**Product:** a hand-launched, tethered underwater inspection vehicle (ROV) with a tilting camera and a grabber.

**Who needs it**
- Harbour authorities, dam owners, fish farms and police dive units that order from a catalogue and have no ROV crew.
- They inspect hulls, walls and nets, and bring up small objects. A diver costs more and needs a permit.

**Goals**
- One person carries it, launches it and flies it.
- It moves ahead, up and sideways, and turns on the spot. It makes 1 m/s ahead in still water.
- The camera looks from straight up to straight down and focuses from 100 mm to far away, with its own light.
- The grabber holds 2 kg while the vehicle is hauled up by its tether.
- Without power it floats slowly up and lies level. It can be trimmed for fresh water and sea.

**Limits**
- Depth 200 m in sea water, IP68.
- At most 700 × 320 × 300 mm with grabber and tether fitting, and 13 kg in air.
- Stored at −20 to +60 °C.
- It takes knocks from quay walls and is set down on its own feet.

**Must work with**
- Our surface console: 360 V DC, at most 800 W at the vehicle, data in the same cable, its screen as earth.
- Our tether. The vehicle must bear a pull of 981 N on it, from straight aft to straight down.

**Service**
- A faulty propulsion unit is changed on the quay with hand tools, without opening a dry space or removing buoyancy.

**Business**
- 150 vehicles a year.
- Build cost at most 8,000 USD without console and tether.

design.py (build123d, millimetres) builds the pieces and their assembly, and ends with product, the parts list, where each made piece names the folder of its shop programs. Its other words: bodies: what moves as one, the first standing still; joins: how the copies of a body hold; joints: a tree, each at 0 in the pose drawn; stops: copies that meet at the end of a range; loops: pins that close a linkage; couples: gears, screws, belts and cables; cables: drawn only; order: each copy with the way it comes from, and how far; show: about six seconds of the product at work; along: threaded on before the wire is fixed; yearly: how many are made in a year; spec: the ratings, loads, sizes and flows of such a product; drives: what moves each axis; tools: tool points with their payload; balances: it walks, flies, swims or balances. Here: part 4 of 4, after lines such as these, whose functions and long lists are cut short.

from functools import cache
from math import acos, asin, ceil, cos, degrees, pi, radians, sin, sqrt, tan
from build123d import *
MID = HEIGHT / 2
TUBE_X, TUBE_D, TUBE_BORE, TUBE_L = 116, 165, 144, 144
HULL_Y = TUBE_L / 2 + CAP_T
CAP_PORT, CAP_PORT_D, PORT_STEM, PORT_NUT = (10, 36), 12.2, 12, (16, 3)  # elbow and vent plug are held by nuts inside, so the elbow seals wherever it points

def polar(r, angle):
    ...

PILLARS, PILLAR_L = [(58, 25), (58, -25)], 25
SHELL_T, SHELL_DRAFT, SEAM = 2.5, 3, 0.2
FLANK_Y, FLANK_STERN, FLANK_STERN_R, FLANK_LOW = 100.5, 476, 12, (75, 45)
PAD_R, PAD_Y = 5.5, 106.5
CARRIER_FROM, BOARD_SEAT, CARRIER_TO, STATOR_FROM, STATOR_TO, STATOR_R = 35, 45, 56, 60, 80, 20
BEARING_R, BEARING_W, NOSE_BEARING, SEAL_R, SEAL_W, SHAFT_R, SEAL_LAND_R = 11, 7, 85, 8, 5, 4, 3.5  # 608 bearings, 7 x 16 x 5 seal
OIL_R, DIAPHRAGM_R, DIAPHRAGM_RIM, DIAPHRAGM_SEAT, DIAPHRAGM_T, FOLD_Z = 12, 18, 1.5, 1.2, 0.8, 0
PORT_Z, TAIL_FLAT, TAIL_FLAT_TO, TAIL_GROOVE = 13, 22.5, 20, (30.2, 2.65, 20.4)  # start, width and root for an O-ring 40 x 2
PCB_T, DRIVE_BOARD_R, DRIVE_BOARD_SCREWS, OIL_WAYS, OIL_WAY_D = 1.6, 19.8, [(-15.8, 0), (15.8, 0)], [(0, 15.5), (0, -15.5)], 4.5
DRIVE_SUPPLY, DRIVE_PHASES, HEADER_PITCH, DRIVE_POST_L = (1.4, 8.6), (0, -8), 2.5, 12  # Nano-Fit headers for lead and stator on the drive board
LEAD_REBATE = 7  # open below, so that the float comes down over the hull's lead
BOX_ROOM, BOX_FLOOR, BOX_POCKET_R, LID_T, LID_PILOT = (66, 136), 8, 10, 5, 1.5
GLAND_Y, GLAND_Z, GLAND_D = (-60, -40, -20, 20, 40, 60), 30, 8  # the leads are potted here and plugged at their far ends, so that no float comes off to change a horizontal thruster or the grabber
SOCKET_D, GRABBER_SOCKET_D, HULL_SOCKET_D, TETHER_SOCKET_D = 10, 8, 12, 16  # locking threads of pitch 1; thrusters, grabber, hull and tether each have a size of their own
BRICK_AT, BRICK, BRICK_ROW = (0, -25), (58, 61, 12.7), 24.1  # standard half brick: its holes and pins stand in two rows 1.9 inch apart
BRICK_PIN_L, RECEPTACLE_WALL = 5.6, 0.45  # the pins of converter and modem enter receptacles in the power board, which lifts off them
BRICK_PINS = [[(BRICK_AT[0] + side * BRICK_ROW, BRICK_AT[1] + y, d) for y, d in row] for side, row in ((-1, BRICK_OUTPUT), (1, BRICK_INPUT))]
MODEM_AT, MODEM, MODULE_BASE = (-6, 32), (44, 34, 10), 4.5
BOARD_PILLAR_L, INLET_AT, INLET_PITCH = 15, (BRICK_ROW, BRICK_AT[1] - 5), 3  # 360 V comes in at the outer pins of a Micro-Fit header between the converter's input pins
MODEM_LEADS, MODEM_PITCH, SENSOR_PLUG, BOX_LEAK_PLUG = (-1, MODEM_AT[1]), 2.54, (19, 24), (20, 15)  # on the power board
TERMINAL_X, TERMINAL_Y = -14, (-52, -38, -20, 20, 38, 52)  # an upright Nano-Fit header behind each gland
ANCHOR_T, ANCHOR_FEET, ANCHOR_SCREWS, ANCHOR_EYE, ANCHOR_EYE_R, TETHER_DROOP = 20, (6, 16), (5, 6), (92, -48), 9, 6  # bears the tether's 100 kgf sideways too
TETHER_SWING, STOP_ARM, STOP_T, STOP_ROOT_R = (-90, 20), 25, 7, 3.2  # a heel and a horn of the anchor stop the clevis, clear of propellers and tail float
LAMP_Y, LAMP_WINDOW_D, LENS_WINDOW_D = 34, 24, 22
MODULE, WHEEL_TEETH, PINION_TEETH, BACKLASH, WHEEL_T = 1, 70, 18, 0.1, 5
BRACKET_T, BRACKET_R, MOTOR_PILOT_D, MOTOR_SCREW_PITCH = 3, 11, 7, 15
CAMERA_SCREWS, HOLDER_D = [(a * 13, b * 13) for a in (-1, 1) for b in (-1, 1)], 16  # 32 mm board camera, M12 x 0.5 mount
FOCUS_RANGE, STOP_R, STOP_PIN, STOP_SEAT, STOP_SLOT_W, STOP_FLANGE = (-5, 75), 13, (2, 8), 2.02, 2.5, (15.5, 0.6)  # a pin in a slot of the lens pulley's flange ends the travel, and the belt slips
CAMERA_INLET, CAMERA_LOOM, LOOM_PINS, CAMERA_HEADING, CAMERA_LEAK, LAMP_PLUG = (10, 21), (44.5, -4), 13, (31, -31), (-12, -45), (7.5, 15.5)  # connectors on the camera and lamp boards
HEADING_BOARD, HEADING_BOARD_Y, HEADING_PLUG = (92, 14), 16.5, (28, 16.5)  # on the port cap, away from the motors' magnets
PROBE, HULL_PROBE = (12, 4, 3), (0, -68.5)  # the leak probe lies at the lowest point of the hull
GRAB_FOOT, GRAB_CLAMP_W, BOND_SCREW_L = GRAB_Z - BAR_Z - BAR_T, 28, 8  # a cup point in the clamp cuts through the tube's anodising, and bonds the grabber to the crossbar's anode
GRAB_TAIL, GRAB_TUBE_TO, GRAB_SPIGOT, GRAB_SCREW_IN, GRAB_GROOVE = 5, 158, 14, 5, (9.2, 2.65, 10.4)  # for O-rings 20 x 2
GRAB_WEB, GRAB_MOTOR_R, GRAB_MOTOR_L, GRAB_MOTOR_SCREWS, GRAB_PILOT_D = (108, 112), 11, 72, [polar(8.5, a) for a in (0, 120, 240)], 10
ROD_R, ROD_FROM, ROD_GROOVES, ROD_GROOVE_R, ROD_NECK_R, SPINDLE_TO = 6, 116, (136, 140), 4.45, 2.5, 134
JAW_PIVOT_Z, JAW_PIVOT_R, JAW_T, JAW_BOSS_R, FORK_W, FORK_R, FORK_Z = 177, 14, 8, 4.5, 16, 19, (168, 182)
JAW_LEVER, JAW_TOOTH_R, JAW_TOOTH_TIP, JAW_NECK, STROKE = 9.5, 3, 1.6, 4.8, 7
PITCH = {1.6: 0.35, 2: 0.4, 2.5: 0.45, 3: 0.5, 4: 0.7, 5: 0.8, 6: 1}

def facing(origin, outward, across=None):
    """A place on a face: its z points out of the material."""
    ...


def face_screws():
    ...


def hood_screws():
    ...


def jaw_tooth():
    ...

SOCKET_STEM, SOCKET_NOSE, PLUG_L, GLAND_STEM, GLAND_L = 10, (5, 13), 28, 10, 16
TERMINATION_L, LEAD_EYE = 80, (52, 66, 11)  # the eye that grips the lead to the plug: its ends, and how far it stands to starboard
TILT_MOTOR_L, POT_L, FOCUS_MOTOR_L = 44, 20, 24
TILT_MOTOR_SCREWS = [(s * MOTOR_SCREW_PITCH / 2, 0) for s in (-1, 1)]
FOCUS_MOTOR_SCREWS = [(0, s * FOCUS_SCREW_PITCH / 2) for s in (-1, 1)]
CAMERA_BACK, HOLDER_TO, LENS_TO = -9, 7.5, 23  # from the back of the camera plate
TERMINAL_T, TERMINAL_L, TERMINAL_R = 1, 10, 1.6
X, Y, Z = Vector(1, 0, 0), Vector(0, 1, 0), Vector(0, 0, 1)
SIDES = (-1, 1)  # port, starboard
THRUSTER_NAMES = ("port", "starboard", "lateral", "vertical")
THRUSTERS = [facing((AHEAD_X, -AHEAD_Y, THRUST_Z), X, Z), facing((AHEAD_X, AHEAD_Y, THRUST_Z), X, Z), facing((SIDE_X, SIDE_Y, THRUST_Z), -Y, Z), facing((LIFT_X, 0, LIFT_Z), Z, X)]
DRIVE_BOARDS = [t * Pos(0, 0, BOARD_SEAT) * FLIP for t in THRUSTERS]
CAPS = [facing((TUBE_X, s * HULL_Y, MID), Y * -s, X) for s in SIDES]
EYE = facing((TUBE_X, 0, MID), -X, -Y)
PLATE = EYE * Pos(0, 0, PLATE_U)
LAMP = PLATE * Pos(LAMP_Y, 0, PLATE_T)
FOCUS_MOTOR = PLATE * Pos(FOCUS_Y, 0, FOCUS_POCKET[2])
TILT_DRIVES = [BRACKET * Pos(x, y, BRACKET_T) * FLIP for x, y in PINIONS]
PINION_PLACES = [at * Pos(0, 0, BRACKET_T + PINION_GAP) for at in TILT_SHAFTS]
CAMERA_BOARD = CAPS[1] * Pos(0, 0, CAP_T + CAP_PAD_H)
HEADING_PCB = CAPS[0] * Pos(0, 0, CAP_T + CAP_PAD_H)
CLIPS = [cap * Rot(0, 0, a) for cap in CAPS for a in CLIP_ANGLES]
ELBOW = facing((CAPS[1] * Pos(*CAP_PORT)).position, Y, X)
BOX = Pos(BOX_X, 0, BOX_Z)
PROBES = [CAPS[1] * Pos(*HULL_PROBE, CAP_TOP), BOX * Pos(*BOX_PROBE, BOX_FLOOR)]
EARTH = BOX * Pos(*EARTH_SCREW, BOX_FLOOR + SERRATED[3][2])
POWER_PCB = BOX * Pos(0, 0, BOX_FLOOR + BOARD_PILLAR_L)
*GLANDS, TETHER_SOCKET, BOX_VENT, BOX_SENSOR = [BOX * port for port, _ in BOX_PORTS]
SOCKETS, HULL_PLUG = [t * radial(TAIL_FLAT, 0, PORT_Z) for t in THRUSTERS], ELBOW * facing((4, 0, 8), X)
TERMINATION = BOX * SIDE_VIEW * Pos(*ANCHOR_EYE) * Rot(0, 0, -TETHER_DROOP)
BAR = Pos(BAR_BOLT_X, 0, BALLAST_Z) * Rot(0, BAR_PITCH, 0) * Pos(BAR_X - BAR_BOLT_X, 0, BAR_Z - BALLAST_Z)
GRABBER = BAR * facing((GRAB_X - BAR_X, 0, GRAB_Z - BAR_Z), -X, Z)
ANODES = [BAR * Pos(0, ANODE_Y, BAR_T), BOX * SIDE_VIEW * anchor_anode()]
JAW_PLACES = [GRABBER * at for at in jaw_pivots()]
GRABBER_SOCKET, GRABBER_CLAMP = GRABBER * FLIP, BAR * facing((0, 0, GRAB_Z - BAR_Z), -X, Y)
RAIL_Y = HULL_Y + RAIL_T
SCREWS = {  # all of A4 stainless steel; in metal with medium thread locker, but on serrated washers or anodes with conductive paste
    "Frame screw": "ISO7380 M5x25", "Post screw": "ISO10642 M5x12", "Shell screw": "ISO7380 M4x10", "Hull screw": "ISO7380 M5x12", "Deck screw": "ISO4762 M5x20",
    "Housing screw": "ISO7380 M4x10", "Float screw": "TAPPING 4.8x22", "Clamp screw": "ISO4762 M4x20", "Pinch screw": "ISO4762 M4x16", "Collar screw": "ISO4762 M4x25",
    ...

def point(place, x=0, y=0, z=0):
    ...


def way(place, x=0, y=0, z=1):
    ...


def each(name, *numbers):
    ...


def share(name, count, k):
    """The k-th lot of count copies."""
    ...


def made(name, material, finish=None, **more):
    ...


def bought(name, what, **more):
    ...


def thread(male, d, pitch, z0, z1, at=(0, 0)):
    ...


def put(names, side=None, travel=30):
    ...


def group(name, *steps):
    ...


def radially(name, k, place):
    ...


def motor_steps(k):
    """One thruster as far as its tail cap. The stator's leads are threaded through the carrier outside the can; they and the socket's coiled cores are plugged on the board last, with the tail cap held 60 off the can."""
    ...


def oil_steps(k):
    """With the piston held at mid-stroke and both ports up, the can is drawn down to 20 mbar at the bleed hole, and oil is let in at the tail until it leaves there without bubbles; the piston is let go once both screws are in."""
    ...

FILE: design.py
def propeller_steps(k):
    nose, tail, n = way(THRUSTERS[k]), way(THRUSTERS[k], z=-1), k + 1
    return [group(f"spider {n}", put(f"Thruster spider-{n}"), put(f"Thruster anode-{n}", tail, 5), put(f"Thruster anode screw-{n}", tail, 15)), put(f"@spider {n}", nose, 55),
            put(f"Spider bonding washer-{n}", nose, 45), put(share("Spider screw", 4, k), nose, 50), put(f"Drive pin-{n}", way(THRUSTERS[k], 1, 0, 0), 12), put(f"Propeller-{n}", nose, 30), put(f"Propeller washer-{n}", nose, 12),
            put(f"Propeller nut-{n}", nose, 12), put(f"Nozzle-{n}", nose, 45), put(share("Nozzle screw", 4, k), nose, 75)]


def hanging_steps(k):
    """A horizontal thruster goes on last, from below. Its lead has 25 of slack, so that the plug is screwed on under the deck."""
    n = k + 1
    return [group(f"thruster {n}", *motor_steps(k), *oil_steps(k), *propeller_steps(k), put(f"Plug-{n}", Z, 10)), put(f"@thruster {n}", -Z, 140), put(f"Thruster clamp-{n}", -Z), put(share("Pinch screw", 2, k), -Z)]


def rail_steps(k):
    out, rail = Y * SIDES[k], ("Side rail-1", "Starboard rail-1")[k]
    return [group(rail[:-2], put(rail), put(share("Frame post", 2, k), out), put(share("Post screw", 4, k), -out, 15)), put("@" + rail[:-2], out, 60), put(share("Deck screw", 3, k), out, 25)]


def hull_screw_steps(k):
    return [put(f"Hull bonding washer-{k + 1}", Y * SIDES[k], 5), put(share("Hull screw", 4, k) + [f"Cheek standoff-{k + 1}"], Y * SIDES[k], 15)]


def housing_screw_steps(k):
    return [put(f"Housing bonding washer-{k + 1}", Y * SIDES[k], 5), put(share("Housing screw", 4, k), Y * SIDES[k], 15)]


def outside_steps(k):
    out, n = Y * SIDES[k], k + 1
    return [put(share("Float screw", 4, k)[:4 - k] + [f"Stern standoff-{n}"], out), put(("Side float-1", "Starboard float-1")[k], out), put(("Port shell-1", "Starboard shell-1")[k], out, 130), put(each("Shell screw", n, n + 2), out, 15),
            group(f"frame {n}", put(f"Bumper frame-{n}"), put(f"Ballast weight-{n + 2}", -out), put(share("Weight screw", 2, k), -out)),
            put(f"@frame {n}", out, 40), put(share("Frame washer", 4, k), out, 5), put(share("Frame screw", 4, k), out)]


def ballast_steps(k):
    out, n = Y * SIDES[k], k + 1
    return [put(f"Ballast strip-{n}", out), put(f"Crossbar bolt-{n}", out, 35), put(f"Ballast weight-{n}", out), put(share("Weight bolt", 2, k), out, 40), put(share("Crossbar nut", 3, k), -out, 15)]


CHASSIS_STEPS = [
    put("Camera plate-1"), put("Focus stop pin-1", -X, 10), put(["Focus motor-1", "Focus motor shaft-1"], X, 20), put(each("Focus motor screw", 1, 2), -X, 15), put("Camera-1", X, 15), put(each("Camera screw", 1, 2, 3, 4), -X, 15),
    put("Lens-1", -X, 15), put("Lens pulley-1", -X, 20), put("Focus pulley-1", -X, 10), {"put": ["Focus belt-1"], "in_place": "wound"},  # the belt is stretched over the flanges
    put("Lamp board-1", -X, 10), put("Lamp insulator-1", -X, 10), put("Reflector-1", -X, 10), put(each("Lamp screw", 1, 2), X, 15),
    group("port side", put("Chassis side-1"), put(["Tilt bearing outer ring-1", "Tilt bearing inner ring-1"], -Y, 10)), put("@port side", -Y, 15), put(each("Plate screw", 1, 2), -Y, 15),
    group("wheel side", put("Chassis side-2"), put(["Tilt bearing outer ring-2", "Tilt bearing inner ring-2"], Y, 10), put("Tilt wheel-1", -Y, 10), put(each("Wheel screw", 1, 2, 3), -Y, 15)),
    put("@wheel side", Y, 20), put(each("Plate screw", 3, 4), Y, 15),
    group("face", put("Chassis face-1"), put("Lens hood-1", X), *[put(f"Hood screw-{k + 1}", way(EYE * at), 10) for k, at in enumerate(hood_screws())]),
    put("@face", -X), *[put(f"Face screw-{k + 1}", way(EYE * at), 10) for k, at in enumerate(face_screws())]]
TILT_DRIVE_STEPS = [
    put("Tilt bracket-1"), put(["Tilt motor-1", "Tilt motor shaft-1"], -Y, 20), put(each("Tilt motor screw", 1, 2), Y, 20), put(["Potentiometer-1", "Potentiometer shaft-1"], -Y, 20), put("Panel nut-1", Y, 15),
    put("Pinion-1", Y, 15), put("Set screw-1", way(PINION_PLACES[0], 1, 0, 0), 8), put("Pinion-2", Y, 15), put("Set screw-2", way(PINION_PLACES[1], 1, 0, 0), 8)]
HULL_STEPS = [
    put("End cap-2"), put("Elbow socket-1", Y, 20), put("Port nut-2", -Y), put("Leak probe-1", -Y, 15), put("Camera board-1", -Y), put(each("Board screw", 1, 2, 3), -Y), put(each("Pillar", 1, 2), -Y, 10), put("Cap O-ring-3", -Y, 45), put("Cap O-ring-4", -Y, 45),
    put("Pivot spacer-1", -Y, 15), group("chassis", *CHASSIS_STEPS), put("@chassis", -Y, 40),
    {"put": ["Pivot washer-1"], "path": [[0, -15, 0], [70, 0, 0]]}, put("Pivot screw-1", -Y, 125), group("tilt drive", *TILT_DRIVE_STEPS), put("@tilt drive", -Y, 120), put(each("Bracket screw", 1, 2), -Y, 110), put("Window-1", -Y, 145),
    group("port cap", put("End cap-1"), put("Vent plug-1", -Y, 15), put("Port nut-1", Y), put("Heading board-1", Y), put(each("Board screw", 9, 10), Y), put("Cap O-ring-1", Y, 20), put("Cap O-ring-2", Y, 20),
          put("Pivot spring-1", Y, 15)), put("@port cap", -Y),  # the hull is then drawn down to 0.7 bar, and stays under the air's pressure in the sun
    *[put(f"{name}-{k + 1}", way(at, 1, 0, 0), 12) for k, at in enumerate(CLIPS) for name in ("Window clip", "Clip screw")]]
HOUSING_STEPS = [
    put("Power housing-1"), put(["Tether socket-1", "Depth sensor-1"], X, 20), put(["Converter-1", "Tether modem-1", "Leak probe-2"], Z, 50),
    put(share("Module screw", 6, 0), Z, 55), put("Earth bonding washer-1", Z, 50), put("Earth terminal-1", Z, 50), put("Earth screw-1", Z, 55), put(share("Board pillar", 5, 0), Z, 55),
    put("Power board-1", Z), put(each("Board screw", 4, 5, 6, 7, 8), Z, 35), put(share("Gland", 6, 0), -X, 20),
    put("Lid O-ring-1", Z, 5), put("Housing lid-1", Z, 10), put("Earth bonding washer-2", Z, 5), put(share("Lid screw", 6, 0), Z, 15),
    put("Vent plug-2", X, 15), put("Tether anchor-1", -Z, 10), put("Anchor bonding washer-1", -Z, 5), put(["Front anchor screw-1", "Rear anchor screw-1"], -Z, 35),
    put("Anode-2", way(ANODES[1]), 10), put("Anode screw-2", way(ANODES[1]), 20)]
TO_JAWS, TO_SOCKET, OVER_BAR, UNDER_BAR = way(GRABBER), way(GRABBER, z=-1), way(BAR), way(BAR, z=-1)
GRABBER_STEPS = [
    put("Grabber tube-1"), put("Grabber sleeve-1", TO_SOCKET, 90), put(["Grabber motor-1", "Grabber spindle-1"], TO_SOCKET, 140), put(each("Grabber motor screw", 1, 2, 3), TO_JAWS, 60),
    group("head", put("Grabber head-1"), put("Rod bush-1", TO_JAWS, 35), put("Grabber O-ring-2", TO_SOCKET, 25),
          group("rod", put("Push rod-1"), put("Rod buffer-1", TO_JAWS, 65), put("Rod O-ring-1", TO_JAWS, 50), put("Rod O-ring-2", TO_JAWS, 45)), put("@rod", TO_SOCKET, 60), put("Key pin-1", OVER_BAR, 8),
          *[step for k, at in enumerate(JAW_PLACES) for step in (
              group(f"jaw {k + 1}", put(f"Jaw-{k + 1}"), put(f"Jaw bush-{k + 1}", way(at), 10)), put(f"@jaw {k + 1}", way(at, 0, 1, 0), 25), put(f"Jaw pin-{k + 1}", way(at), 18))]),
    put("@head", TO_JAWS, 45), *radially("Tube screw", 1, GRABBER),
    group("grabber tail", put("Grabber tail-1"), put("Grabber O-ring-1", TO_JAWS, 8), put("Grabber socket-1", TO_SOCKET, 15)), put("@grabber tail", TO_SOCKET, 20), *radially("Tube screw", 0, GRABBER),
    put("Grabber clamp-1", TO_SOCKET, 55), put("Crossbar-1", UNDER_BAR, 45), put("Saddle bonding washer-1", UNDER_BAR, 5), put(["Saddle screw-1", "Saddle pinch screw-1"], UNDER_BAR),
    put("Bonding screw-1", -Y, 12), put("Anode-1", OVER_BAR, 10), put("Anode screw-1", OVER_BAR, 20)]
ORDER = [
    put("Deck-1"), put(each("Thruster saddle", 1, 2, 3), -Z), put(share("Clamp washer", 6, 0), Z, 5), put(share("Clamp screw", 6, 0), Z), put(each("Deck float", 1, 2), Z, 10), put(each("Float screw", 8, 9, 10, 11), -Z),
    group("thruster 4", *motor_steps(3), put("Thruster collar-1", Z, 115), put("Collar pinch screw-1", -Y, 40), *oil_steps(3)), put("@thruster 4", Z, 50), put(each("Collar screw", 1, 2), Z), *propeller_steps(3),
    *rail_steps(0), group("housing", *HOUSING_STEPS), put("@housing", Z, 130), *housing_screw_steps(0), group("hull", *HULL_STEPS), put("@hull", Y, 190), *hull_screw_steps(0),
    *rail_steps(1), *housing_screw_steps(1), *hull_screw_steps(1), {"put": ["Plug-4"], "path": [[10, 0, 0], [0, 0, -60]]}, {"put": ["Hull plug-1"], "path": [[10, 0, 0], [0, 40, 0]]},
    put("Tail float-1", Z, 70), put("Lower float-1", Z, 130), put("Upper float-1", Z, 70), *outside_steps(0), *outside_steps(1), *[step for k in range(3) for step in hanging_steps(k)],
    group("grabber", *GRABBER_STEPS), put("@grabber", -Z, 70), *ballast_steps(0), *ballast_steps(1), put("Grabber plug-1", TO_SOCKET, 10),
    put("Tether termination-1", X), put("Shackle bolt-1", -Y, 40), put("Shackle nut-1", Y, 15), put("Tether plug-1", X, 80)]

BLACK, YELLOW, STAINLESS, ALUMINIUM, RUBBER = "black anodised", "#b9e034 plastic", "stainless steel 316", "aluminium 6061-T6", {"material": "rubber NBR", "finish": "black rubber"}
CONNECTORS = [("Socket", "Plug", 8, SOCKET_D, "four poles, 60 V 8 A", 7), ("Grabber socket", "Grabber plug", 8, GRABBER_SOCKET_D, "two poles, 60 V 3 A", 5),
              ("Tether socket", "Tether plug", TETHER_SOCKET_D, TETHER_SOCKET_D, "five poles, earth first, 600 V 10 A", 17), (None, "Hull plug", None, HULL_SOCKET_D, "five poles, 60 V 10 A", 10)]
PIECES = {
    **made("Bumper frame", "HDPE", "black plastic"), **made("Deck", "HDPE", "black plastic"), **made("Port shell", "ASA", YELLOW), **made("Starboard shell", "ASA", YELLOW),
    **{f"{where} float": made(f"{where} float", "foam", "black plastic")[f"{where} float"] for where in ("Upper", "Lower", "Tail", "Side", "Starboard", "Deck")},
    **{name: piece for name in ("Side rail", "Starboard rail", "Frame post", "Grabber clamp", "Thruster can", "Thruster spider", "Power housing", "Housing lid",
                                "Tether anchor", "End cap", "Window clip", "Chassis side", "Camera plate", "Grabber tube", "Grabber tail", "Grabber head", "Jaw") for piece in made(name, ALUMINIUM, BLACK).values()},
    **made("Bearing carrier", ALUMINIUM), **made("Tilt bracket", ALUMINIUM), **made("Reflector", ALUMINIUM, "polished aluminium"), **made("Crossbar", "aluminium 5052-H32", BLACK), **made("Chassis face", "aluminium 5052-H32", "aluminium"),
    **made("Ballast strip", STAINLESS), **made("Ballast weight", STAINLESS), **made("Thruster shaft", STAINLESS), **made("Compensator spring", "stainless steel 304"), **made("Push rod", STAINLESS),
    **made("Propeller", "PA6-GF30", "black plastic"), **made("Nozzle", "PA6-GF30", "black plastic"), **made("Diaphragm", "rubber NBR", "black rubber"), **made("Window", "acrylic", "clear"),
    **made("Tilt wheel", "acetal (POM)", "black plastic"), **made("Lens hood", "acetal (POM)", "black plastic"), **made("Lamp insulator", "PET", "white plastic"),
    **made("Lens pulley", ALUMINIUM), **made("Focus pulley", ALUMINIUM), **made("Pinion", "brass C360"), **made("Pivot spacer", ALUMINIUM), **made("Pivot spring", "stainless steel 304"),
    **made("Tail cap", "acetal (POM)", "black plastic"), **made("Compensator cover", "acetal (POM)", "black plastic"), **made("Compensator piston", "acetal (POM)", "black plastic"),
    **made("Thruster saddle", "acetal (POM)", "black plastic"), **made("Thruster clamp", "acetal (POM)", "black plastic"), **made("Thruster collar", "acetal (POM)", "black plastic"),
    **made("Drive board", "FR4"), **made("Camera board", "FR4"), **made("Heading board", "FR4"), **made("Lamp board", "FR4"), **made("Power board", "FR4"),
    **{name: {"bought": size, "material": STAINLESS, "finish": "stainless steel"} for name, size in SCREWS.items()},
    **{name: {"bought": size, "material": STAINLESS, "finish": "stainless steel"} for name, size in {
        "Frame washer": "ISO7089 M5", "Clamp washer": "ISO7089 M4", "Crossbar nut": "ISO7040 M5", "Propeller nut": "ISO10511 M4", "Shackle nut": "ISO7040 M6", "Key pin": "ISO2338 3x6",
        "Drive pin": "ISO2338 2x10", "Focus stop pin": "ISO2338 2x8", "Jaw pin": "ISO2338 3x16"}.items()},
    **{f"{where} bearing {which} ring": {"bought": size} for where, size in (("Thruster", "BEARING 608"), ("Tilt", "BEARING 6800")) for which in ("outer", "inner")},
    **bought("Tail O-ring", "ORING 40x2", **RUBBER), **bought("Cap O-ring", "O-ring 136 x 2.5, stretched to 140", **RUBBER), **bought("Grabber O-ring", "ORING 20x2", **RUBBER), **bought("Rod O-ring", "ORING 8.5x2", **RUBBER),
    **bought("Lid O-ring", "O-ring 128 x 2, laid in a rectangular groove", **RUBBER), **bought("Shaft seal", "radial shaft seal with two lips 7 x 16 x 5, stainless spring", **RUBBER),
    **bought("Sealing washer", "bonded sealing washer M4", material=STAINLESS), **bought("Focus belt", "elastic flat belt 3 x 1 x 92, stretched to 97", **RUBBER),
    **{name: {"bought": f"hexagon standoff M{d} x {length:g}, male-female", "material": STAINLESS, "threads": [thread(True, d, PITCH[d], 0, -stud), thread(False, d, PITCH[d], length, length - 9)]}
       for name, d, length, stud in (("Cheek standoff", 4, PAD_Y - SHELL_T - RAIL_Y, 10), ("Stern standoff", 4, FLANK_Y - SHELL_T - RAIL_Y, 8), ("Pillar", 3, PILLAR_L, 6), ("Board pillar", 3, BOARD_PILLAR_L, 4),
                                     ("Drive board post", 2.5, DRIVE_POST_L, 6))},
    **{name: {"bought": "large washer ISO 7093 M4, 12 x 1", "material": STAINLESS, "finish": "stainless steel"} for name in ("Pivot washer", "Propeller washer")},
    **bought("Earth terminal", "crimp ring terminal M3, 1 mm2", material="copper", finish="zinc steel"),
    **bought("Lead sleeve", "nylon insulating sleeve 4.4 x 3.6 x 11", material="PA6", finish="white plastic"),
    **bought("Rod bush", "plastic plain bearing for use under water, 12 x 14 x 15", material="acetal (POM)", finish="grey plastic"), **bought("Rod buffer", "rubber washer 12 x 19 x 2.5", **RUBBER),
    **bought("Jaw bush", "plastic plain bearing for use under water, 3 x 4.5 x 8", material="acetal (POM)", finish="grey plastic"), **bought("Grabber sleeve", "rubber tube 25 x 2, 30 long, stretched into its groove", **RUBBER),
    **bought("Bonding screw", f"cup-point set screw ISO 4029 M4 x {BOND_SCREW_L}", material=STAINLESS, finish="stainless steel", threads=[thread(True, 4, PITCH[4], 0, -BOND_SCREW_L)]),
    **bought("Thruster anode", "zinc disc anode 12 x 5, hole 3.4", material="zinc", finish="zinc steel"),
    **bought("Anode", "zinc disc anode 20 x 10, hole 4.5", material="zinc", finish="zinc steel"), **bought("Leak probe", "self-adhesive leak probe, two bare electrodes, with its lead and plug", grams=1, finish="white plastic"),
    **{f"{where} bonding washer": {"bought": f"serrated washer DIN 6798 A M{d}", "material": STAINLESS, "finish": "stainless steel"} for where, d in (("Earth", 3), ("Spider", 3), ("Housing", 4), ("Saddle", 4), ("Hull", 5), ("Anchor", 6))},
    **bought("Stator", "frameless brushless motor 40 x 20, 28 V 120 W", grams=125, finish="copper"), **bought("Rotor", "frameless brushless motor 40 x 20, 28 V 120 W", grams=45, finish="steel"),
    **bought("Tilt motor", "planetary gear motor 20 mm, 12 V 1.5 W, 256:1", grams=62, finish="steel", threads=[thread(False, 2, 0.4, 0, -5, at) for at in TILT_MOTOR_SCREWS]),
    **bought("Tilt motor shaft", "planetary gear motor 20 mm, 12 V 1.5 W, 256:1", grams=3, finish="steel"),
    **bought("Potentiometer", "three-turn potentiometer 10 kOhm, 22 mm", grams=18, finish="blue plastic", threads=[thread(True, MOTOR_PILOT_D, 0.75, 0, 4.8)]),
    **bought("Potentiometer shaft", "three-turn potentiometer 10 kOhm, 22 mm", grams=3, finish="steel"),
    **bought("Panel nut", "panel nut M7 x 0.75", material="brass C360", threads=[thread(False, MOTOR_PILOT_D, 0.75, 0, 1.8)]),
    **bought("Focus motor", "micro gear motor N20, 12 V 0.5 W, 1000:1", grams=10, finish="brass", threads=[thread(False, 1.6, 0.35, 0, -2.5, at) for at in FOCUS_MOTOR_SCREWS]),
    **bought("Focus motor shaft", "micro gear motor N20, 12 V 0.5 W, 1000:1", grams=1, finish="steel"),
    **bought("Camera", "colour board camera 32 mm, 560 lines, 12 V 1.5 W", grams=14, finish="black plastic", threads=[thread(False, 12, 0.5, HOLDER_TO, HOLDER_TO - 10), *[thread(False, 2, 0.4, 0, -5, at) for at in CAMERA_SCREWS]]),
    **bought("Lens", "board lens 2.9 mm, M12 x 0.5", grams=7, finish="black plastic", threads=[thread(True, 12, 0.5, HOLDER_TO, -1)]),
    **bought("Grabber motor", "spindle gear motor 22 mm, 24 V 6 W, 84:1, hardened and greased M6 lead screw with thrust bearing", grams=115, finish="steel", threads=[thread(False, 3, 0.5, 0, -5, at) for at in GRAB_MOTOR_SCREWS]),
    **bought("Grabber spindle", "spindle gear motor 22 mm, 24 V 6 W, 84:1, hardened and greased M6 lead screw with thrust bearing", grams=9, finish="steel", threads=[thread(True, 6, 1, 4, SPINDLE_TO - GRAB_WEB[0])]),
    **bought("Converter", "isolated DC-DC converter, half brick, 360 V to 28 V 800 W, fused input", grams=115, finish="black plastic"),
    **bought("Tether modem", "power-line modem for serial data and video, 12 V 2 W", grams=25, finish="black plastic"),
    **bought("Depth sensor", "pressure and temperature sensor 30 bar, aluminium, M10 x 1 with face seal, 3.3 V", grams=9, finish=BLACK, threads=[thread(True, 10, 1, 0, -SOCKET_STEM)]),
    **bought("Vent plug", "vacuum port with cap and 0.1 bar relief valve, aluminium, M12 x 1 with face seal", grams=9, finish=BLACK, threads=[thread(True, 12, 1, 0, -PORT_STEM)]),
    **bought("Port nut", "panel nut M12 x 1", material=ALUMINIUM, finish="aluminium", threads=[thread(False, 12, 1, 0, PORT_NUT[1])]),
    **bought("Gland", "potted cable penetrator M8 x 1 with face seal", grams=6, finish=BLACK, threads=[thread(True, GLAND_D, 1, 0, -GLAND_STEM)]),
    **{socket: {"bought": f"keyed underwater bulkhead socket, aluminium, M{stem} x 1 with face seal, {rating}", "grams": grams, "finish": BLACK, "threads": [thread(True, stem, 1, 0, -SOCKET_STEM), thread(True, d, 1, *SOCKET_NOSE)]}
       for socket, _, stem, d, rating, grams in CONNECTORS if socket},
    **{plug: {"bought": f"keyed underwater plug M{d} with locking sleeve, moulded on its lead, {rating}", "grams": grams - 1, "finish": "black plastic", "threads": [thread(False, d, 1, *SOCKET_NOSE)]}
       for _, plug, _, d, rating, grams in CONNECTORS},
    **bought("Elbow socket", "keyed underwater elbow socket, aluminium, M12 x 1 with face seal, five poles, 60 V 10 A", grams=20, finish=BLACK,
             threads=[thread(True, 12, 1, 0, -PORT_STEM), {"male": True, "d": 12, "pitch": 1, "from": [4 + SOCKET_NOSE[0], 0, 8], "to": [4 + SOCKET_NOSE[1], 0, 8]}]),
    **bought("Tether termination", "moulded tether strain relief with stainless clevis and an eye for the lead, 100 kgf", grams=56, finish="black plastic")}
PIECES["Tail cap"]["threads"] = [{"male": False, "d": 8, "pitch": 1, "from": [TAIL_FLAT, 0, PORT_Z], "to": [OIL_R, 0, PORT_Z]}]

BODIES = {
    "hull": ["Deck-1"],
    **{f"{name} propeller": [f"{piece}-{k + 1}" for piece in ("Thruster shaft", "Rotor", "Drive pin", "Propeller", "Propeller washer", "Propeller nut")] + share("Thruster bearing inner ring", 2, k) for k, name in enumerate(THRUSTER_NAMES)},
    "chassis": ["Camera plate-1", "Chassis face-1", "Tilt wheel-1", "Camera-1", "Focus motor-1", "Focus belt-1", "Lamp board-1", "Lamp insulator-1", "Reflector-1", "Lens hood-1", "Focus stop pin-1", *share("Wheel screw", 3, 0),
                *[copy for name in ("Chassis side", "Tilt bearing outer ring", "Focus motor screw", "Lamp screw", "Hood screw") for copy in share(name, 2, 0)],
                *[copy for name in ("Plate screw", "Face screw", "Camera screw") for copy in share(name, 4, 0)]],
    "tilt pinion": ["Tilt motor shaft-1", "Pinion-1", "Set screw-1"], "sensor pinion": ["Potentiometer shaft-1", "Pinion-2", "Set screw-2"],
    "lens": ["Lens-1", "Lens pulley-1"], "focus pulley": ["Focus motor shaft-1", "Focus pulley-1"],
    "spindle": ["Grabber spindle-1"], "push rod": ["Push rod-1", "Rod buffer-1", "Rod O-ring-1", "Rod O-ring-2"], **{f"jaw {n}": [f"Jaw-{n}", f"Jaw bush-{n}"] for n in (1, 2, 3)},
    "tether": ["Tether termination-1", "Shackle bolt-1", "Shackle nut-1"]}

JOINS = [
    *[join for k in range(4) for n in [k + 1] for join in (
        [f"Stator-{n}", f"Thruster can-{n}", "glue"], [f"Rotor-{n}", f"Thruster shaft-{n}", "glue"], [f"Shaft seal-{n}", f"Thruster can-{n}", "press"], [f"Lead sleeve-{n}", f"Bearing carrier-{n}", "glue"],
        [f"Thruster bearing outer ring-{2 * k + 1}", f"Thruster can-{n}", "glue"], *[[inner, f"Thruster shaft-{n}", "press"] for inner in share("Thruster bearing inner ring", 2, k)], [f"Thruster can-{n}", f"Thruster clamp-{n}" if k < 3 else "Thruster collar-1", "clamp"])],
    *[[f"Tilt bearing outer ring-{n}", f"Chassis side-{n}", "glue"] for n in (1, 2)],
    ["Upper float-1", "Lower float-1", "glue"], ["Side float-1", "Side rail-1", "glue"], ["Starboard float-1", "Starboard rail-1", "glue"],
    ["Lens pulley-1", "Lens-1", "glue"], ["Focus pulley-1", "Focus motor shaft-1", "glue"], ["Grabber tube-1", "Grabber clamp-1", "clamp"],
    ["Focus stop pin-1", "Camera plate-1", "glue"], ["Leak probe-1", "End cap-2", "glue"], ["Leak probe-2", "Power housing-1", "glue"], ["Rod buffer-1", "Push rod-1", "glue"],
    ["Rod bush-1", "Grabber head-1", "press"], ["Key pin-1", "Grabber head-1", "press"], *[join for n in (1, 2, 3) for join in ([f"Jaw pin-{n}", "Grabber head-1", "press"], [f"Jaw bush-{n}", f"Jaw-{n}", "press"])]]


def hinge(name, on, moves, place, **more):
    return {"name": name, "type": "hinge", "on": on, "moves": moves, "at": point(place), "axis": way(place), **more}


TILT_RATIO, TETHER_RANGE = WHEEL_TEETH / PINION_TEETH, [angle + TETHER_DROOP for angle in TETHER_SWING]
JOINTS = [
    *[hinge(f"{name} thruster", "hull", f"{name} propeller", t * Pos(0, 0, NOSE_BEARING)) for name, t in zip(THRUSTER_NAMES, THRUSTERS)],
    hinge("tilt", "hull", "chassis", facing((TUBE_X, 0, MID), Y), range=[-90, 90]),
    hinge("tilt motor", "hull", "tilt pinion", TILT_DRIVES[0]), hinge("tilt sensor", "hull", "sensor pinion", TILT_DRIVES[1]),
    {**hinge("focus", "chassis", "lens", PLATE, range=list(FOCUS_RANGE)), "type": "screw", "pitch": 0.5}, hinge("focus motor", "chassis", "focus pulley", FOCUS_MOTOR),
    {**hinge("grip", "hull", "push rod", GRABBER * Pos(0, 0, ROD_GROOVES[0]), range=[0, STROKE]), "type": "slide"}, hinge("spindle", "hull", "spindle", GRABBER * Pos(0, 0, GRAB_WEB[0])),
    *[hinge(f"jaw {k + 1}", "hull", f"jaw {k + 1}", at) for k, at in enumerate(JAW_PLACES)],
    hinge("tether", "hull", "tether", TERMINATION, range=TETHER_RANGE, slack=True)]  # the clevis swings freely on its bolt, and follows the tether


def lead(d, *through, finish="black rubber"):
    """Each point is a place, a point and a direction there, and the body if it isn't the hull."""
    return {"d": d, "finish": finish, "through": [[p[3] if len(p) > 3 else "hull", point(p[0], *p[1]), way(p[0], *p[2])] for p in through]}


def cores(d, colours, across, *through):
    """Single cores side by side; across is the way from one to the next in the vehicle's axes. Where a point is a list of pads, each core has its own."""
    shifts = [Pos(Vector(across) * d * (k - (len(colours) - 1) / 2)) for k in range(len(colours))]
    return [lead(d, *[(p[0], p[1][k], *p[2:]) if isinstance(p[1], list) else (shifts[k] * p[0], *p[1:]) for p in through], finish=f"{colour} plastic") for k, colour in enumerate(colours)]


def pads(at, pitch, count, z=PCB_T):
    """A row of pads on a board, from its middle and the step in x and y."""
    return [(*[c + (k - (count - 1) / 2) * step for c, step in zip(at, pitch)], z) for k in range(count)]


def header(at, count):
    """The pins of a Nano-Fit header in two rows along y, from the supply's plus on."""
    row = max(2, (count + 1) // 2)
    return [pin for s in (1, -1) for pin in pads((at[0] + s * HEADER_PITCH / 2, at[1]), (0, -HEADER_PITCH), row)][:count]


def bent(socket, radius, *turns):
    """Points of a lead from its plug on; at each turn it rolls about itself, then bends through an angle."""
    places = [socket * Pos(0, 0, PLUG_L)]
    for roll, angle in turns:
        centre, steps = places[-1] * Rot(0, 0, roll) * Pos(radius, 0, 0), ceil(angle / 45)
        places += [centre * Rot(0, angle * (k + 1) / steps, 0) * Pos(-radius, 0, 0) for k in range(steps)]
    return [(at, (0, 0, 0), AHEAD) for at in places]


def coiled(place, radius, start, turns, z, pitch):
    """Points of the slack that lies wound about a place's z, from this angle and height on."""
    return [(place, (*polar(radius, start + 90 * k), z + pitch * k / 4), (*polar(1, start + 90 * k + 90), pitch / (2 * pi * radius))) for k in range(round(4 * turns) + 1)]


HULL, AHEAD, BACK, PAIR, BUS = Pos(), (0, 0, 1), (0, 0, -1), ("red", "black"), ("blue", "white")
HULL_CORES, SENSOR_CORES, PROBE_CORES = (*PAIR, *BUS, "yellow"), (*PAIR, "green", "grey"), ("white", "black")
TERMINAL_CORES = [(1.6, PAIR + BUS), (1.4, PAIR), (1.6, PAIR + BUS), (1.6, PAIR + BUS), (1.6, PAIR + BUS), (1.4, HULL_CORES)]
LEAD_D, TETHER_D = 5, 8
into_gland = lambda k: (GLANDS[k], (0, 0, GLAND_L), BACK)
from_plug = lambda socket: (socket, (0, 0, PLUG_L), AHEAD)
bundle = lambda z: [(*[c + step for c, step in zip(OIL_WAYS[0], polar(0.85, a))], z) for a in (210, 90, 330)]  # the three phases in their sleeve
LOOM_X = 58  # the leads of the tilt chassis pass the motor side by side, this far aft of the axis
loom = lambda first, last, y, z: [(CAMERA_BOARD, pads(CAMERA_LOOM, (0, 2), LOOM_PINS)[first - 1:last], AHEAD), (CAPS[1], (LOOM_X, y, 40), AHEAD), (CAPS[1], (LOOM_X, y, z), AHEAD)]

# Tether, 360 V DC 2.4 A with data and video: Tether plug and socket to the modem, and by the power board's inlet to the converter's pins. The console's key, breaker and insulation monitor cut it; without commands the drives stop.
# The tether's screen is the earth: it goes to its own screw in the housing, and by serrated washers and bare threads on to lid, anchor, rails and both caps. The converter lies in thermal paste on the housing's floor.
# 28 V, 28 A from the converter to the power board, of which all drives at their peak take 25.5, and from there through a fuse each:
#   four thrusters, 4.3 A each and 6 A at their peak, with the serial bus: Glands 1 (port), 3 (vertical), 4 (lateral) and 5 (starboard), plug and socket, drive board, three phases to the stator;
#   grabber, from the power board's bridge: Gland-2, Grabber plug and socket, motor. Its limit is 0.35 A, and 0.84 A for the first 0.2 s of opening, which frees a screw that has closed on 1500 N;
#   camera hull, 1 A, with serial bus and video: Gland-6, Hull plug, elbow socket, camera board.
# The serial bus is RS-485; an SM712 TVS array guards it where it enters the power board, the camera board and each drive board.
# 12 V, 1 A on the camera board: tilt and focus bridges, camera. 28 V through the lamp driver: LEDs, 0.45 A.
# 3.3 V: controllers, potentiometer, the lamp's thermistor, the heading board (compass, accelerometer, rate gyro), depth sensor and both leak probes.
CABLES = [
    lead(13, (TERMINATION, (TERMINATION_L, 0, 0), (1, 0, 0), "tether"), *[(HULL, at, (1, 0, -fall), "tether") for at, fall in (((690, 0, 54), 0.4), ((790, 0, 22), 0.22), ((900, 0, 7), 0))]),

    lead(TETHER_D, *bent(TETHER_SOCKET, 25, (-150, 120), (-115, 140)),  # a service loop of 175, of which the clevis takes 150 on its heel
         *[(TERMINATION, (x, 0, -LEAD_EYE[2]), (1, 0, 0), "tether") for x in LEAD_EYE[:2]], (HULL, (625, 7, 88), (1, -0.1, -0.1), "tether"), (HULL, (700, 0, 54), (1, 0, -0.5), "tether")),
    lead(LEAD_D, *bent(SOCKETS[0], 3 * LEAD_D, (180, 75), (120, 180)), into_gland(0)), lead(LEAD_D, *bent(SOCKETS[1], 3 * LEAD_D, (-160, 90), (-120, 200)), into_gland(4)),
    lead(LEAD_D, from_plug(SOCKETS[2]), (HULL, (249, 49, 154), (1, 0, 0.6)), (HULL, (296, 33, 145), (0.9, -1, -0.1)), (HULL, (316, 17, 151), (1, -0.3, 0.7)), into_gland(3)),
    lead(LEAD_D, *bent(SOCKETS[3], 3 * LEAD_D, (-10, 175), (120, 160)), into_gland(2)),
    lead(LEAD_D, from_plug(GRABBER_SOCKET), (HULL, (285, -6, 32), (1, -0.2, 0.4)), (HULL, (322, -18, 85), (-0.1, 0, 1)), (HULL, (315, -20, 128), (-0.2, -0.2, 1)), (HULL, (316, -29, 155), (0.5, -0.6, 1)), into_gland(1)),
    lead(LEAD_D, from_plug(HULL_PLUG), (HULL, (193, 82, 168), (1, -0.6, 0.2)), *[(HULL, (x, HULL_Y - LEAD_REBATE / 2, 169), (1, 0, 0)) for x in (212, 308)], into_gland(5)),
    *[core for at, y, (d, colours) in zip(GLANDS, TERMINAL_Y, TERMINAL_CORES) for core in cores(
        d, colours, -Y, (at, (0, 0, -GLAND_STEM), BACK), (BOX, (-25, at.position.Y, 36), AHEAD), (BOX, (-19.5, (at.position.Y + 3 * y) / 4, 45), (1, 0, 0)),
        (POWER_PCB, header((TERMINAL_X, y), len(colours)), BACK))],
    *cores(1.6, PAIR, X, (TETHER_SOCKET, pads((0, 3), (2, 0), 2, -SOCKET_STEM), BACK), (BOX, (24, 44, 18), (0, -1, 0)), (BOX, (25, 26, 17), (0.2, -1, 0)), (BOX, (31, 13, 24), (0, -0.5, 1)),
           (BOX, (30, 4, 40), (-0.2, -1, 1)), (BOX, (INLET_AT[0], -20, 45), (0, -1, 0)), (POWER_PCB, pads(INLET_AT, (0, -2 * INLET_PITCH), 2), BACK)),
    lead(1.8, (TETHER_SOCKET, (-3, -1.5, -SOCKET_STEM), BACK), (EARTH, (TERMINAL_L, 0, TERMINAL_R), (-1, 0, 0)), finish="green plastic"),
    *cores(1.2, ("orange", "white"), Z, (TETHER_SOCKET, (-4, 1, -SOCKET_STEM), BACK), (BOX, (MODEM_AT[0] + MODEM[0] / 2, 46, 13), (-1, 0, 0))),
    *[lead(d, *[(BOX, (x, y, BOX_FLOOR + BRICK[2] + z), AHEAD) for z in (0, BRICK_PIN_L)], finish="brass") for x, y, d in BRICK_PINS[0] + BRICK_PINS[1]],
    *[lead(0.8, (BOX, (x, y, BOX_FLOOR + MODEM[2]), AHEAD), (POWER_PCB, (x, y, 0), AHEAD), finish="brass") for x, y, _ in pads(MODEM_LEADS, (0, MODEM_PITCH), len(HULL_CORES))],
    *cores(1, SENSOR_CORES, Y, (BOX_SENSOR, (1, 0, -SOCKET_STEM), BACK), (POWER_PCB, pads(SENSOR_PLUG, (0, 2), 4), BACK)),
    *cores(1, PROBE_CORES, Y, (PROBES[1], (PROBE[0] / 2, 0, PROBE[2] / 2), (1, 0, 0)), (BOX, (27.5, 8, 16), AHEAD), (BOX, (27, 9, 31), AHEAD), (BOX, (23.5, 13, 37), (-1, 0.5, 0)), (POWER_PCB, pads(BOX_LEAK_PLUG, (2, 0), 2), BACK)),
    *[core for t, board in zip(THRUSTERS, DRIVE_BOARDS) for core in (
        *cores(1.6, PAIR + BUS, way(t), (t, [(TAIL_FLAT - SOCKET_STEM, a * 0.8, PORT_Z + b * 0.8) for b in SIDES for a in SIDES], (-1, 0, 0)), *coiled(t, 8, 90, 1.25, PORT_Z, 7.5),
               (t, (-3, -7, 27), (1, -0.4, 1)), (board, header(DRIVE_SUPPLY, 4), BACK)),
        *cores(1.4, ("blue", "green", "yellow"), way(t, 2, 0, 0), (board, pads(DRIVE_PHASES, (HEADER_PITCH, 0), 3), AHEAD), (t, pads((0, 7), (1.5, 0), 3, 28), BACK),
               (t, bundle(28), AHEAD), (t, bundle(BOARD_SEAT - PCB_T), AHEAD), (t, bundle(STATOR_FROM - 3), AHEAD)))],
    *cores(1.4, PAIR, TO_JAWS, (GRABBER_SOCKET, pads((0, 0), (0, 2), 2, -SOCKET_STEM), BACK), (GRABBER, pads((0, 0), (0, -2), 2, GRAB_TAIL + GRAB_SPIGOT - 2), AHEAD), *coiled(GRABBER, 7.5, 0, 2, 24, 3.2),
           (GRABBER, pads((0, 5), (2, 0), 2, GRAB_WEB[0] - GRAB_MOTOR_L), (-0.5, 0, 1))),  # joined with the tail held 80 off the tube
    *cores(1.4, HULL_CORES, X, (ELBOW, (0, 0, -PORT_STEM), BACK), (CAPS[1], (10, 28.5, 23), (0, -1, 0)), (CAMERA_BOARD, pads(CAMERA_INLET, (2, 0), 5), BACK)),
    *cores(1, (*PAIR, "grey"), Z, *loom(1, 3, -7, 72), (CAPS[1], (52, -10, 80), (-1, -0.2, 0)), (TILT_DRIVES[1], (0, 0, -POT_L), AHEAD)),
    *cores(1, PAIR, Z, *loom(4, 5, -3.5, 104), (CAPS[1], (30, -3.5, 116), (-1, 0, 0)), (EYE, (10, -3.5, -2), (-1, 0, 0), "chassis"), (FOCUS_MOTOR, (0, 0, -FOCUS_MOTOR_L), AHEAD, "chassis")),
    *cores(1, (*PAIR, "yellow"), Z, *loom(6, 8, 0, 104), (CAPS[1], (30, 0, 120), (-1, 0, 0)), (EYE, (20, 0, 4), (-1, 0, 0.6), "chassis"), (PLATE, (0, 0, CAMERA_BACK), AHEAD, "chassis")),
    *cores(1, (*PAIR, "green"), Z, *loom(9, 11, 3.5, 104), (CAPS[1], (30, 3.5, 123), (-1, 0, 0)), (EYE, (40, 4, 2), (0, 0.2, 1), "chassis"), (PLATE, (LAMP_Y + LAMP_PLUG[0], 26, 0), AHEAD, "chassis"),
           *[(LAMP, pads((LAMP_PLUG[0], LAMP_PLUG[1] + y), (-1, 0), 3, PCB_T + z), (0, -1, 0), "chassis") for y, z in ((5, 1), (-2, 0.5))]),
    *cores(1.2, PAIR, Z, *loom(12, 13, 7, 96), (CAPS[1], (52, 10, 104), (-1, 0.2, 0)), (TILT_DRIVES[0], (0, 0, -TILT_MOTOR_L), AHEAD)),
    *cores(1, SENSOR_CORES, Z, (CAMERA_BOARD, pads(CAMERA_HEADING, (2, 0), 4), AHEAD), (CAPS[1], (44, -35, 24), (1, -0.3, 0)), (CAPS[1], (56, -37, 40), AHEAD), (CAPS[1], (56, -37, 120), AHEAD),
           (CAPS[0], (42, 42, 19), (-1, 0.5, -0.3)), (CAPS[0], (0, 56, 16), (-1, 0, 0)), (CAPS[0], (-20, 42, 16), (0, -1, 0)), (CAPS[0], (0, 28, 18), (1, -0.2, 0.1)),
           (CAPS[0], (22, 20, 23), (1, -0.5, 0)), (HEADING_PCB, pads(HEADING_PLUG, (2, 0), 4), BACK)),  # a loop in the port cap's pocket lets that cap stand 100 off the window
    *cores(1, PROBE_CORES, X, (PROBES[0], (0, PROBE[1] / 2, PROBE[2] / 2), (0, 1, 0)), (CAPS[1], (-8, -54, 23.5), (-0.5, 1, 0)), (CAMERA_BOARD, pads(CAMERA_LEAK, (2, 0), 2), BACK))]

PROPELLERS = [f"{name} thruster" for name in THRUSTER_NAMES]
product = {
    "name": "Tethered inspection ROV with tilting camera and grabber", "yearly": 150, "pieces": PIECES, "bodies": BODIES, "joins": JOINS, "joints": JOINTS,
    "couples": [{"follows": "tilt motor", "drive": "tilt", "ratio": -TILT_RATIO, "between": ["Pinion-1", "Tilt wheel-1"]},
                {"follows": "tilt sensor", "drive": "tilt", "ratio": -TILT_RATIO, "between": ["Pinion-2", "Tilt wheel-1"]},
                {"follows": "focus motor", "drive": "focus", "between": ["Focus pulley-1", "Lens pulley-1"], "belt": "Focus belt-1"},
                {"follows": "spindle", "drive": "grip", "ratio": -360 / PITCH[6], "between": ["Grabber spindle-1", "Push rod-1"]}],
    "loops": [{"between": ["push rod", f"jaw {k + 1}"], "type": "slot", "at": point(at, *jaw_tooth()), "axis": way(at), "along": way(at, 0, 1, 0)} for k, at in enumerate(JAW_PLACES)],
    "stops": [{"joint": "grip", "at": 0, "between": ["Jaw-1", "Jaw-2"]}, {"joint": "grip", "at": STROKE, "between": ["Rod buffer-1", "Grabber head-1"]},
              *[{"joint": "focus", "at": end, "between": ["Lens pulley-1", "Focus stop pin-1"]} for end in FOCUS_RANGE],
              *[{"joint": "tether", "at": end, "between": ["Tether termination-1", "Tether anchor-1"]} for end in TETHER_RANGE]],
    "drives": [*[{"joint": name, "by": [f"Stator-{k + 1}", f"Rotor-{k + 1}"], "rated": 0.2, "peak": 0.28, "speed": 27000} for k, name in enumerate(PROPELLERS)],
               {"joint": "tilt", "by": ["Tilt motor-1", "Tilt motor shaft-1"], "rated": 0.4, "peak": 0.8, "speed": 40},
               {"joint": "focus", "by": ["Focus motor-1", "Focus motor shaft-1"], "rated": 0.01, "peak": 0.02, "speed": 60},
               {"joint": "grip", "by": ["Grabber motor-1", "Grabber spindle-1"], "rated": 400, "peak": 500, "speed": 2}],
    "tools": [{"on": "Grabber head-1", "at": point(GRABBER, z=JAW_PIVOT_Z + 50), "payload_kg": 2}],
    "balances": True, "cables": CABLES, "order": ORDER,
    "show": [{"light": True, "seconds": 0.4},
             {"move": {**dict(zip(PROPELLERS, (720, 720, 0, -720))), "tilt": 90}, "seconds": 1.4, "steady": True},
             {"move": {**dict(zip(PROPELLERS, (1440, 0, 720, -720))), "tilt": -90, "focus": FOCUS_RANGE[1]}, "seconds": 1.8, "steady": True},
             {"move": {**dict(zip(PROPELLERS, (2160, 720, 720, -1440))), "tilt": -35, "grip": STROKE}, "seconds": 1.3, "steady": True},
             {"move": {**dict(zip(PROPELLERS, (1440, 0, 0, 0))), "tilt": 0, "focus": 0, "grip": 0}, "seconds": 1.3, "steady": True}],
    "spec": {"grams": 11400,
             "volts": 360, "watts": 800, "ip": 68,  # hull, housing and grabber are built for 20 bar outside, at 200 m
             "loads": [{"on": "Tether termination-1", "newtons": 981, "way": [1, 0, 0]}]}}
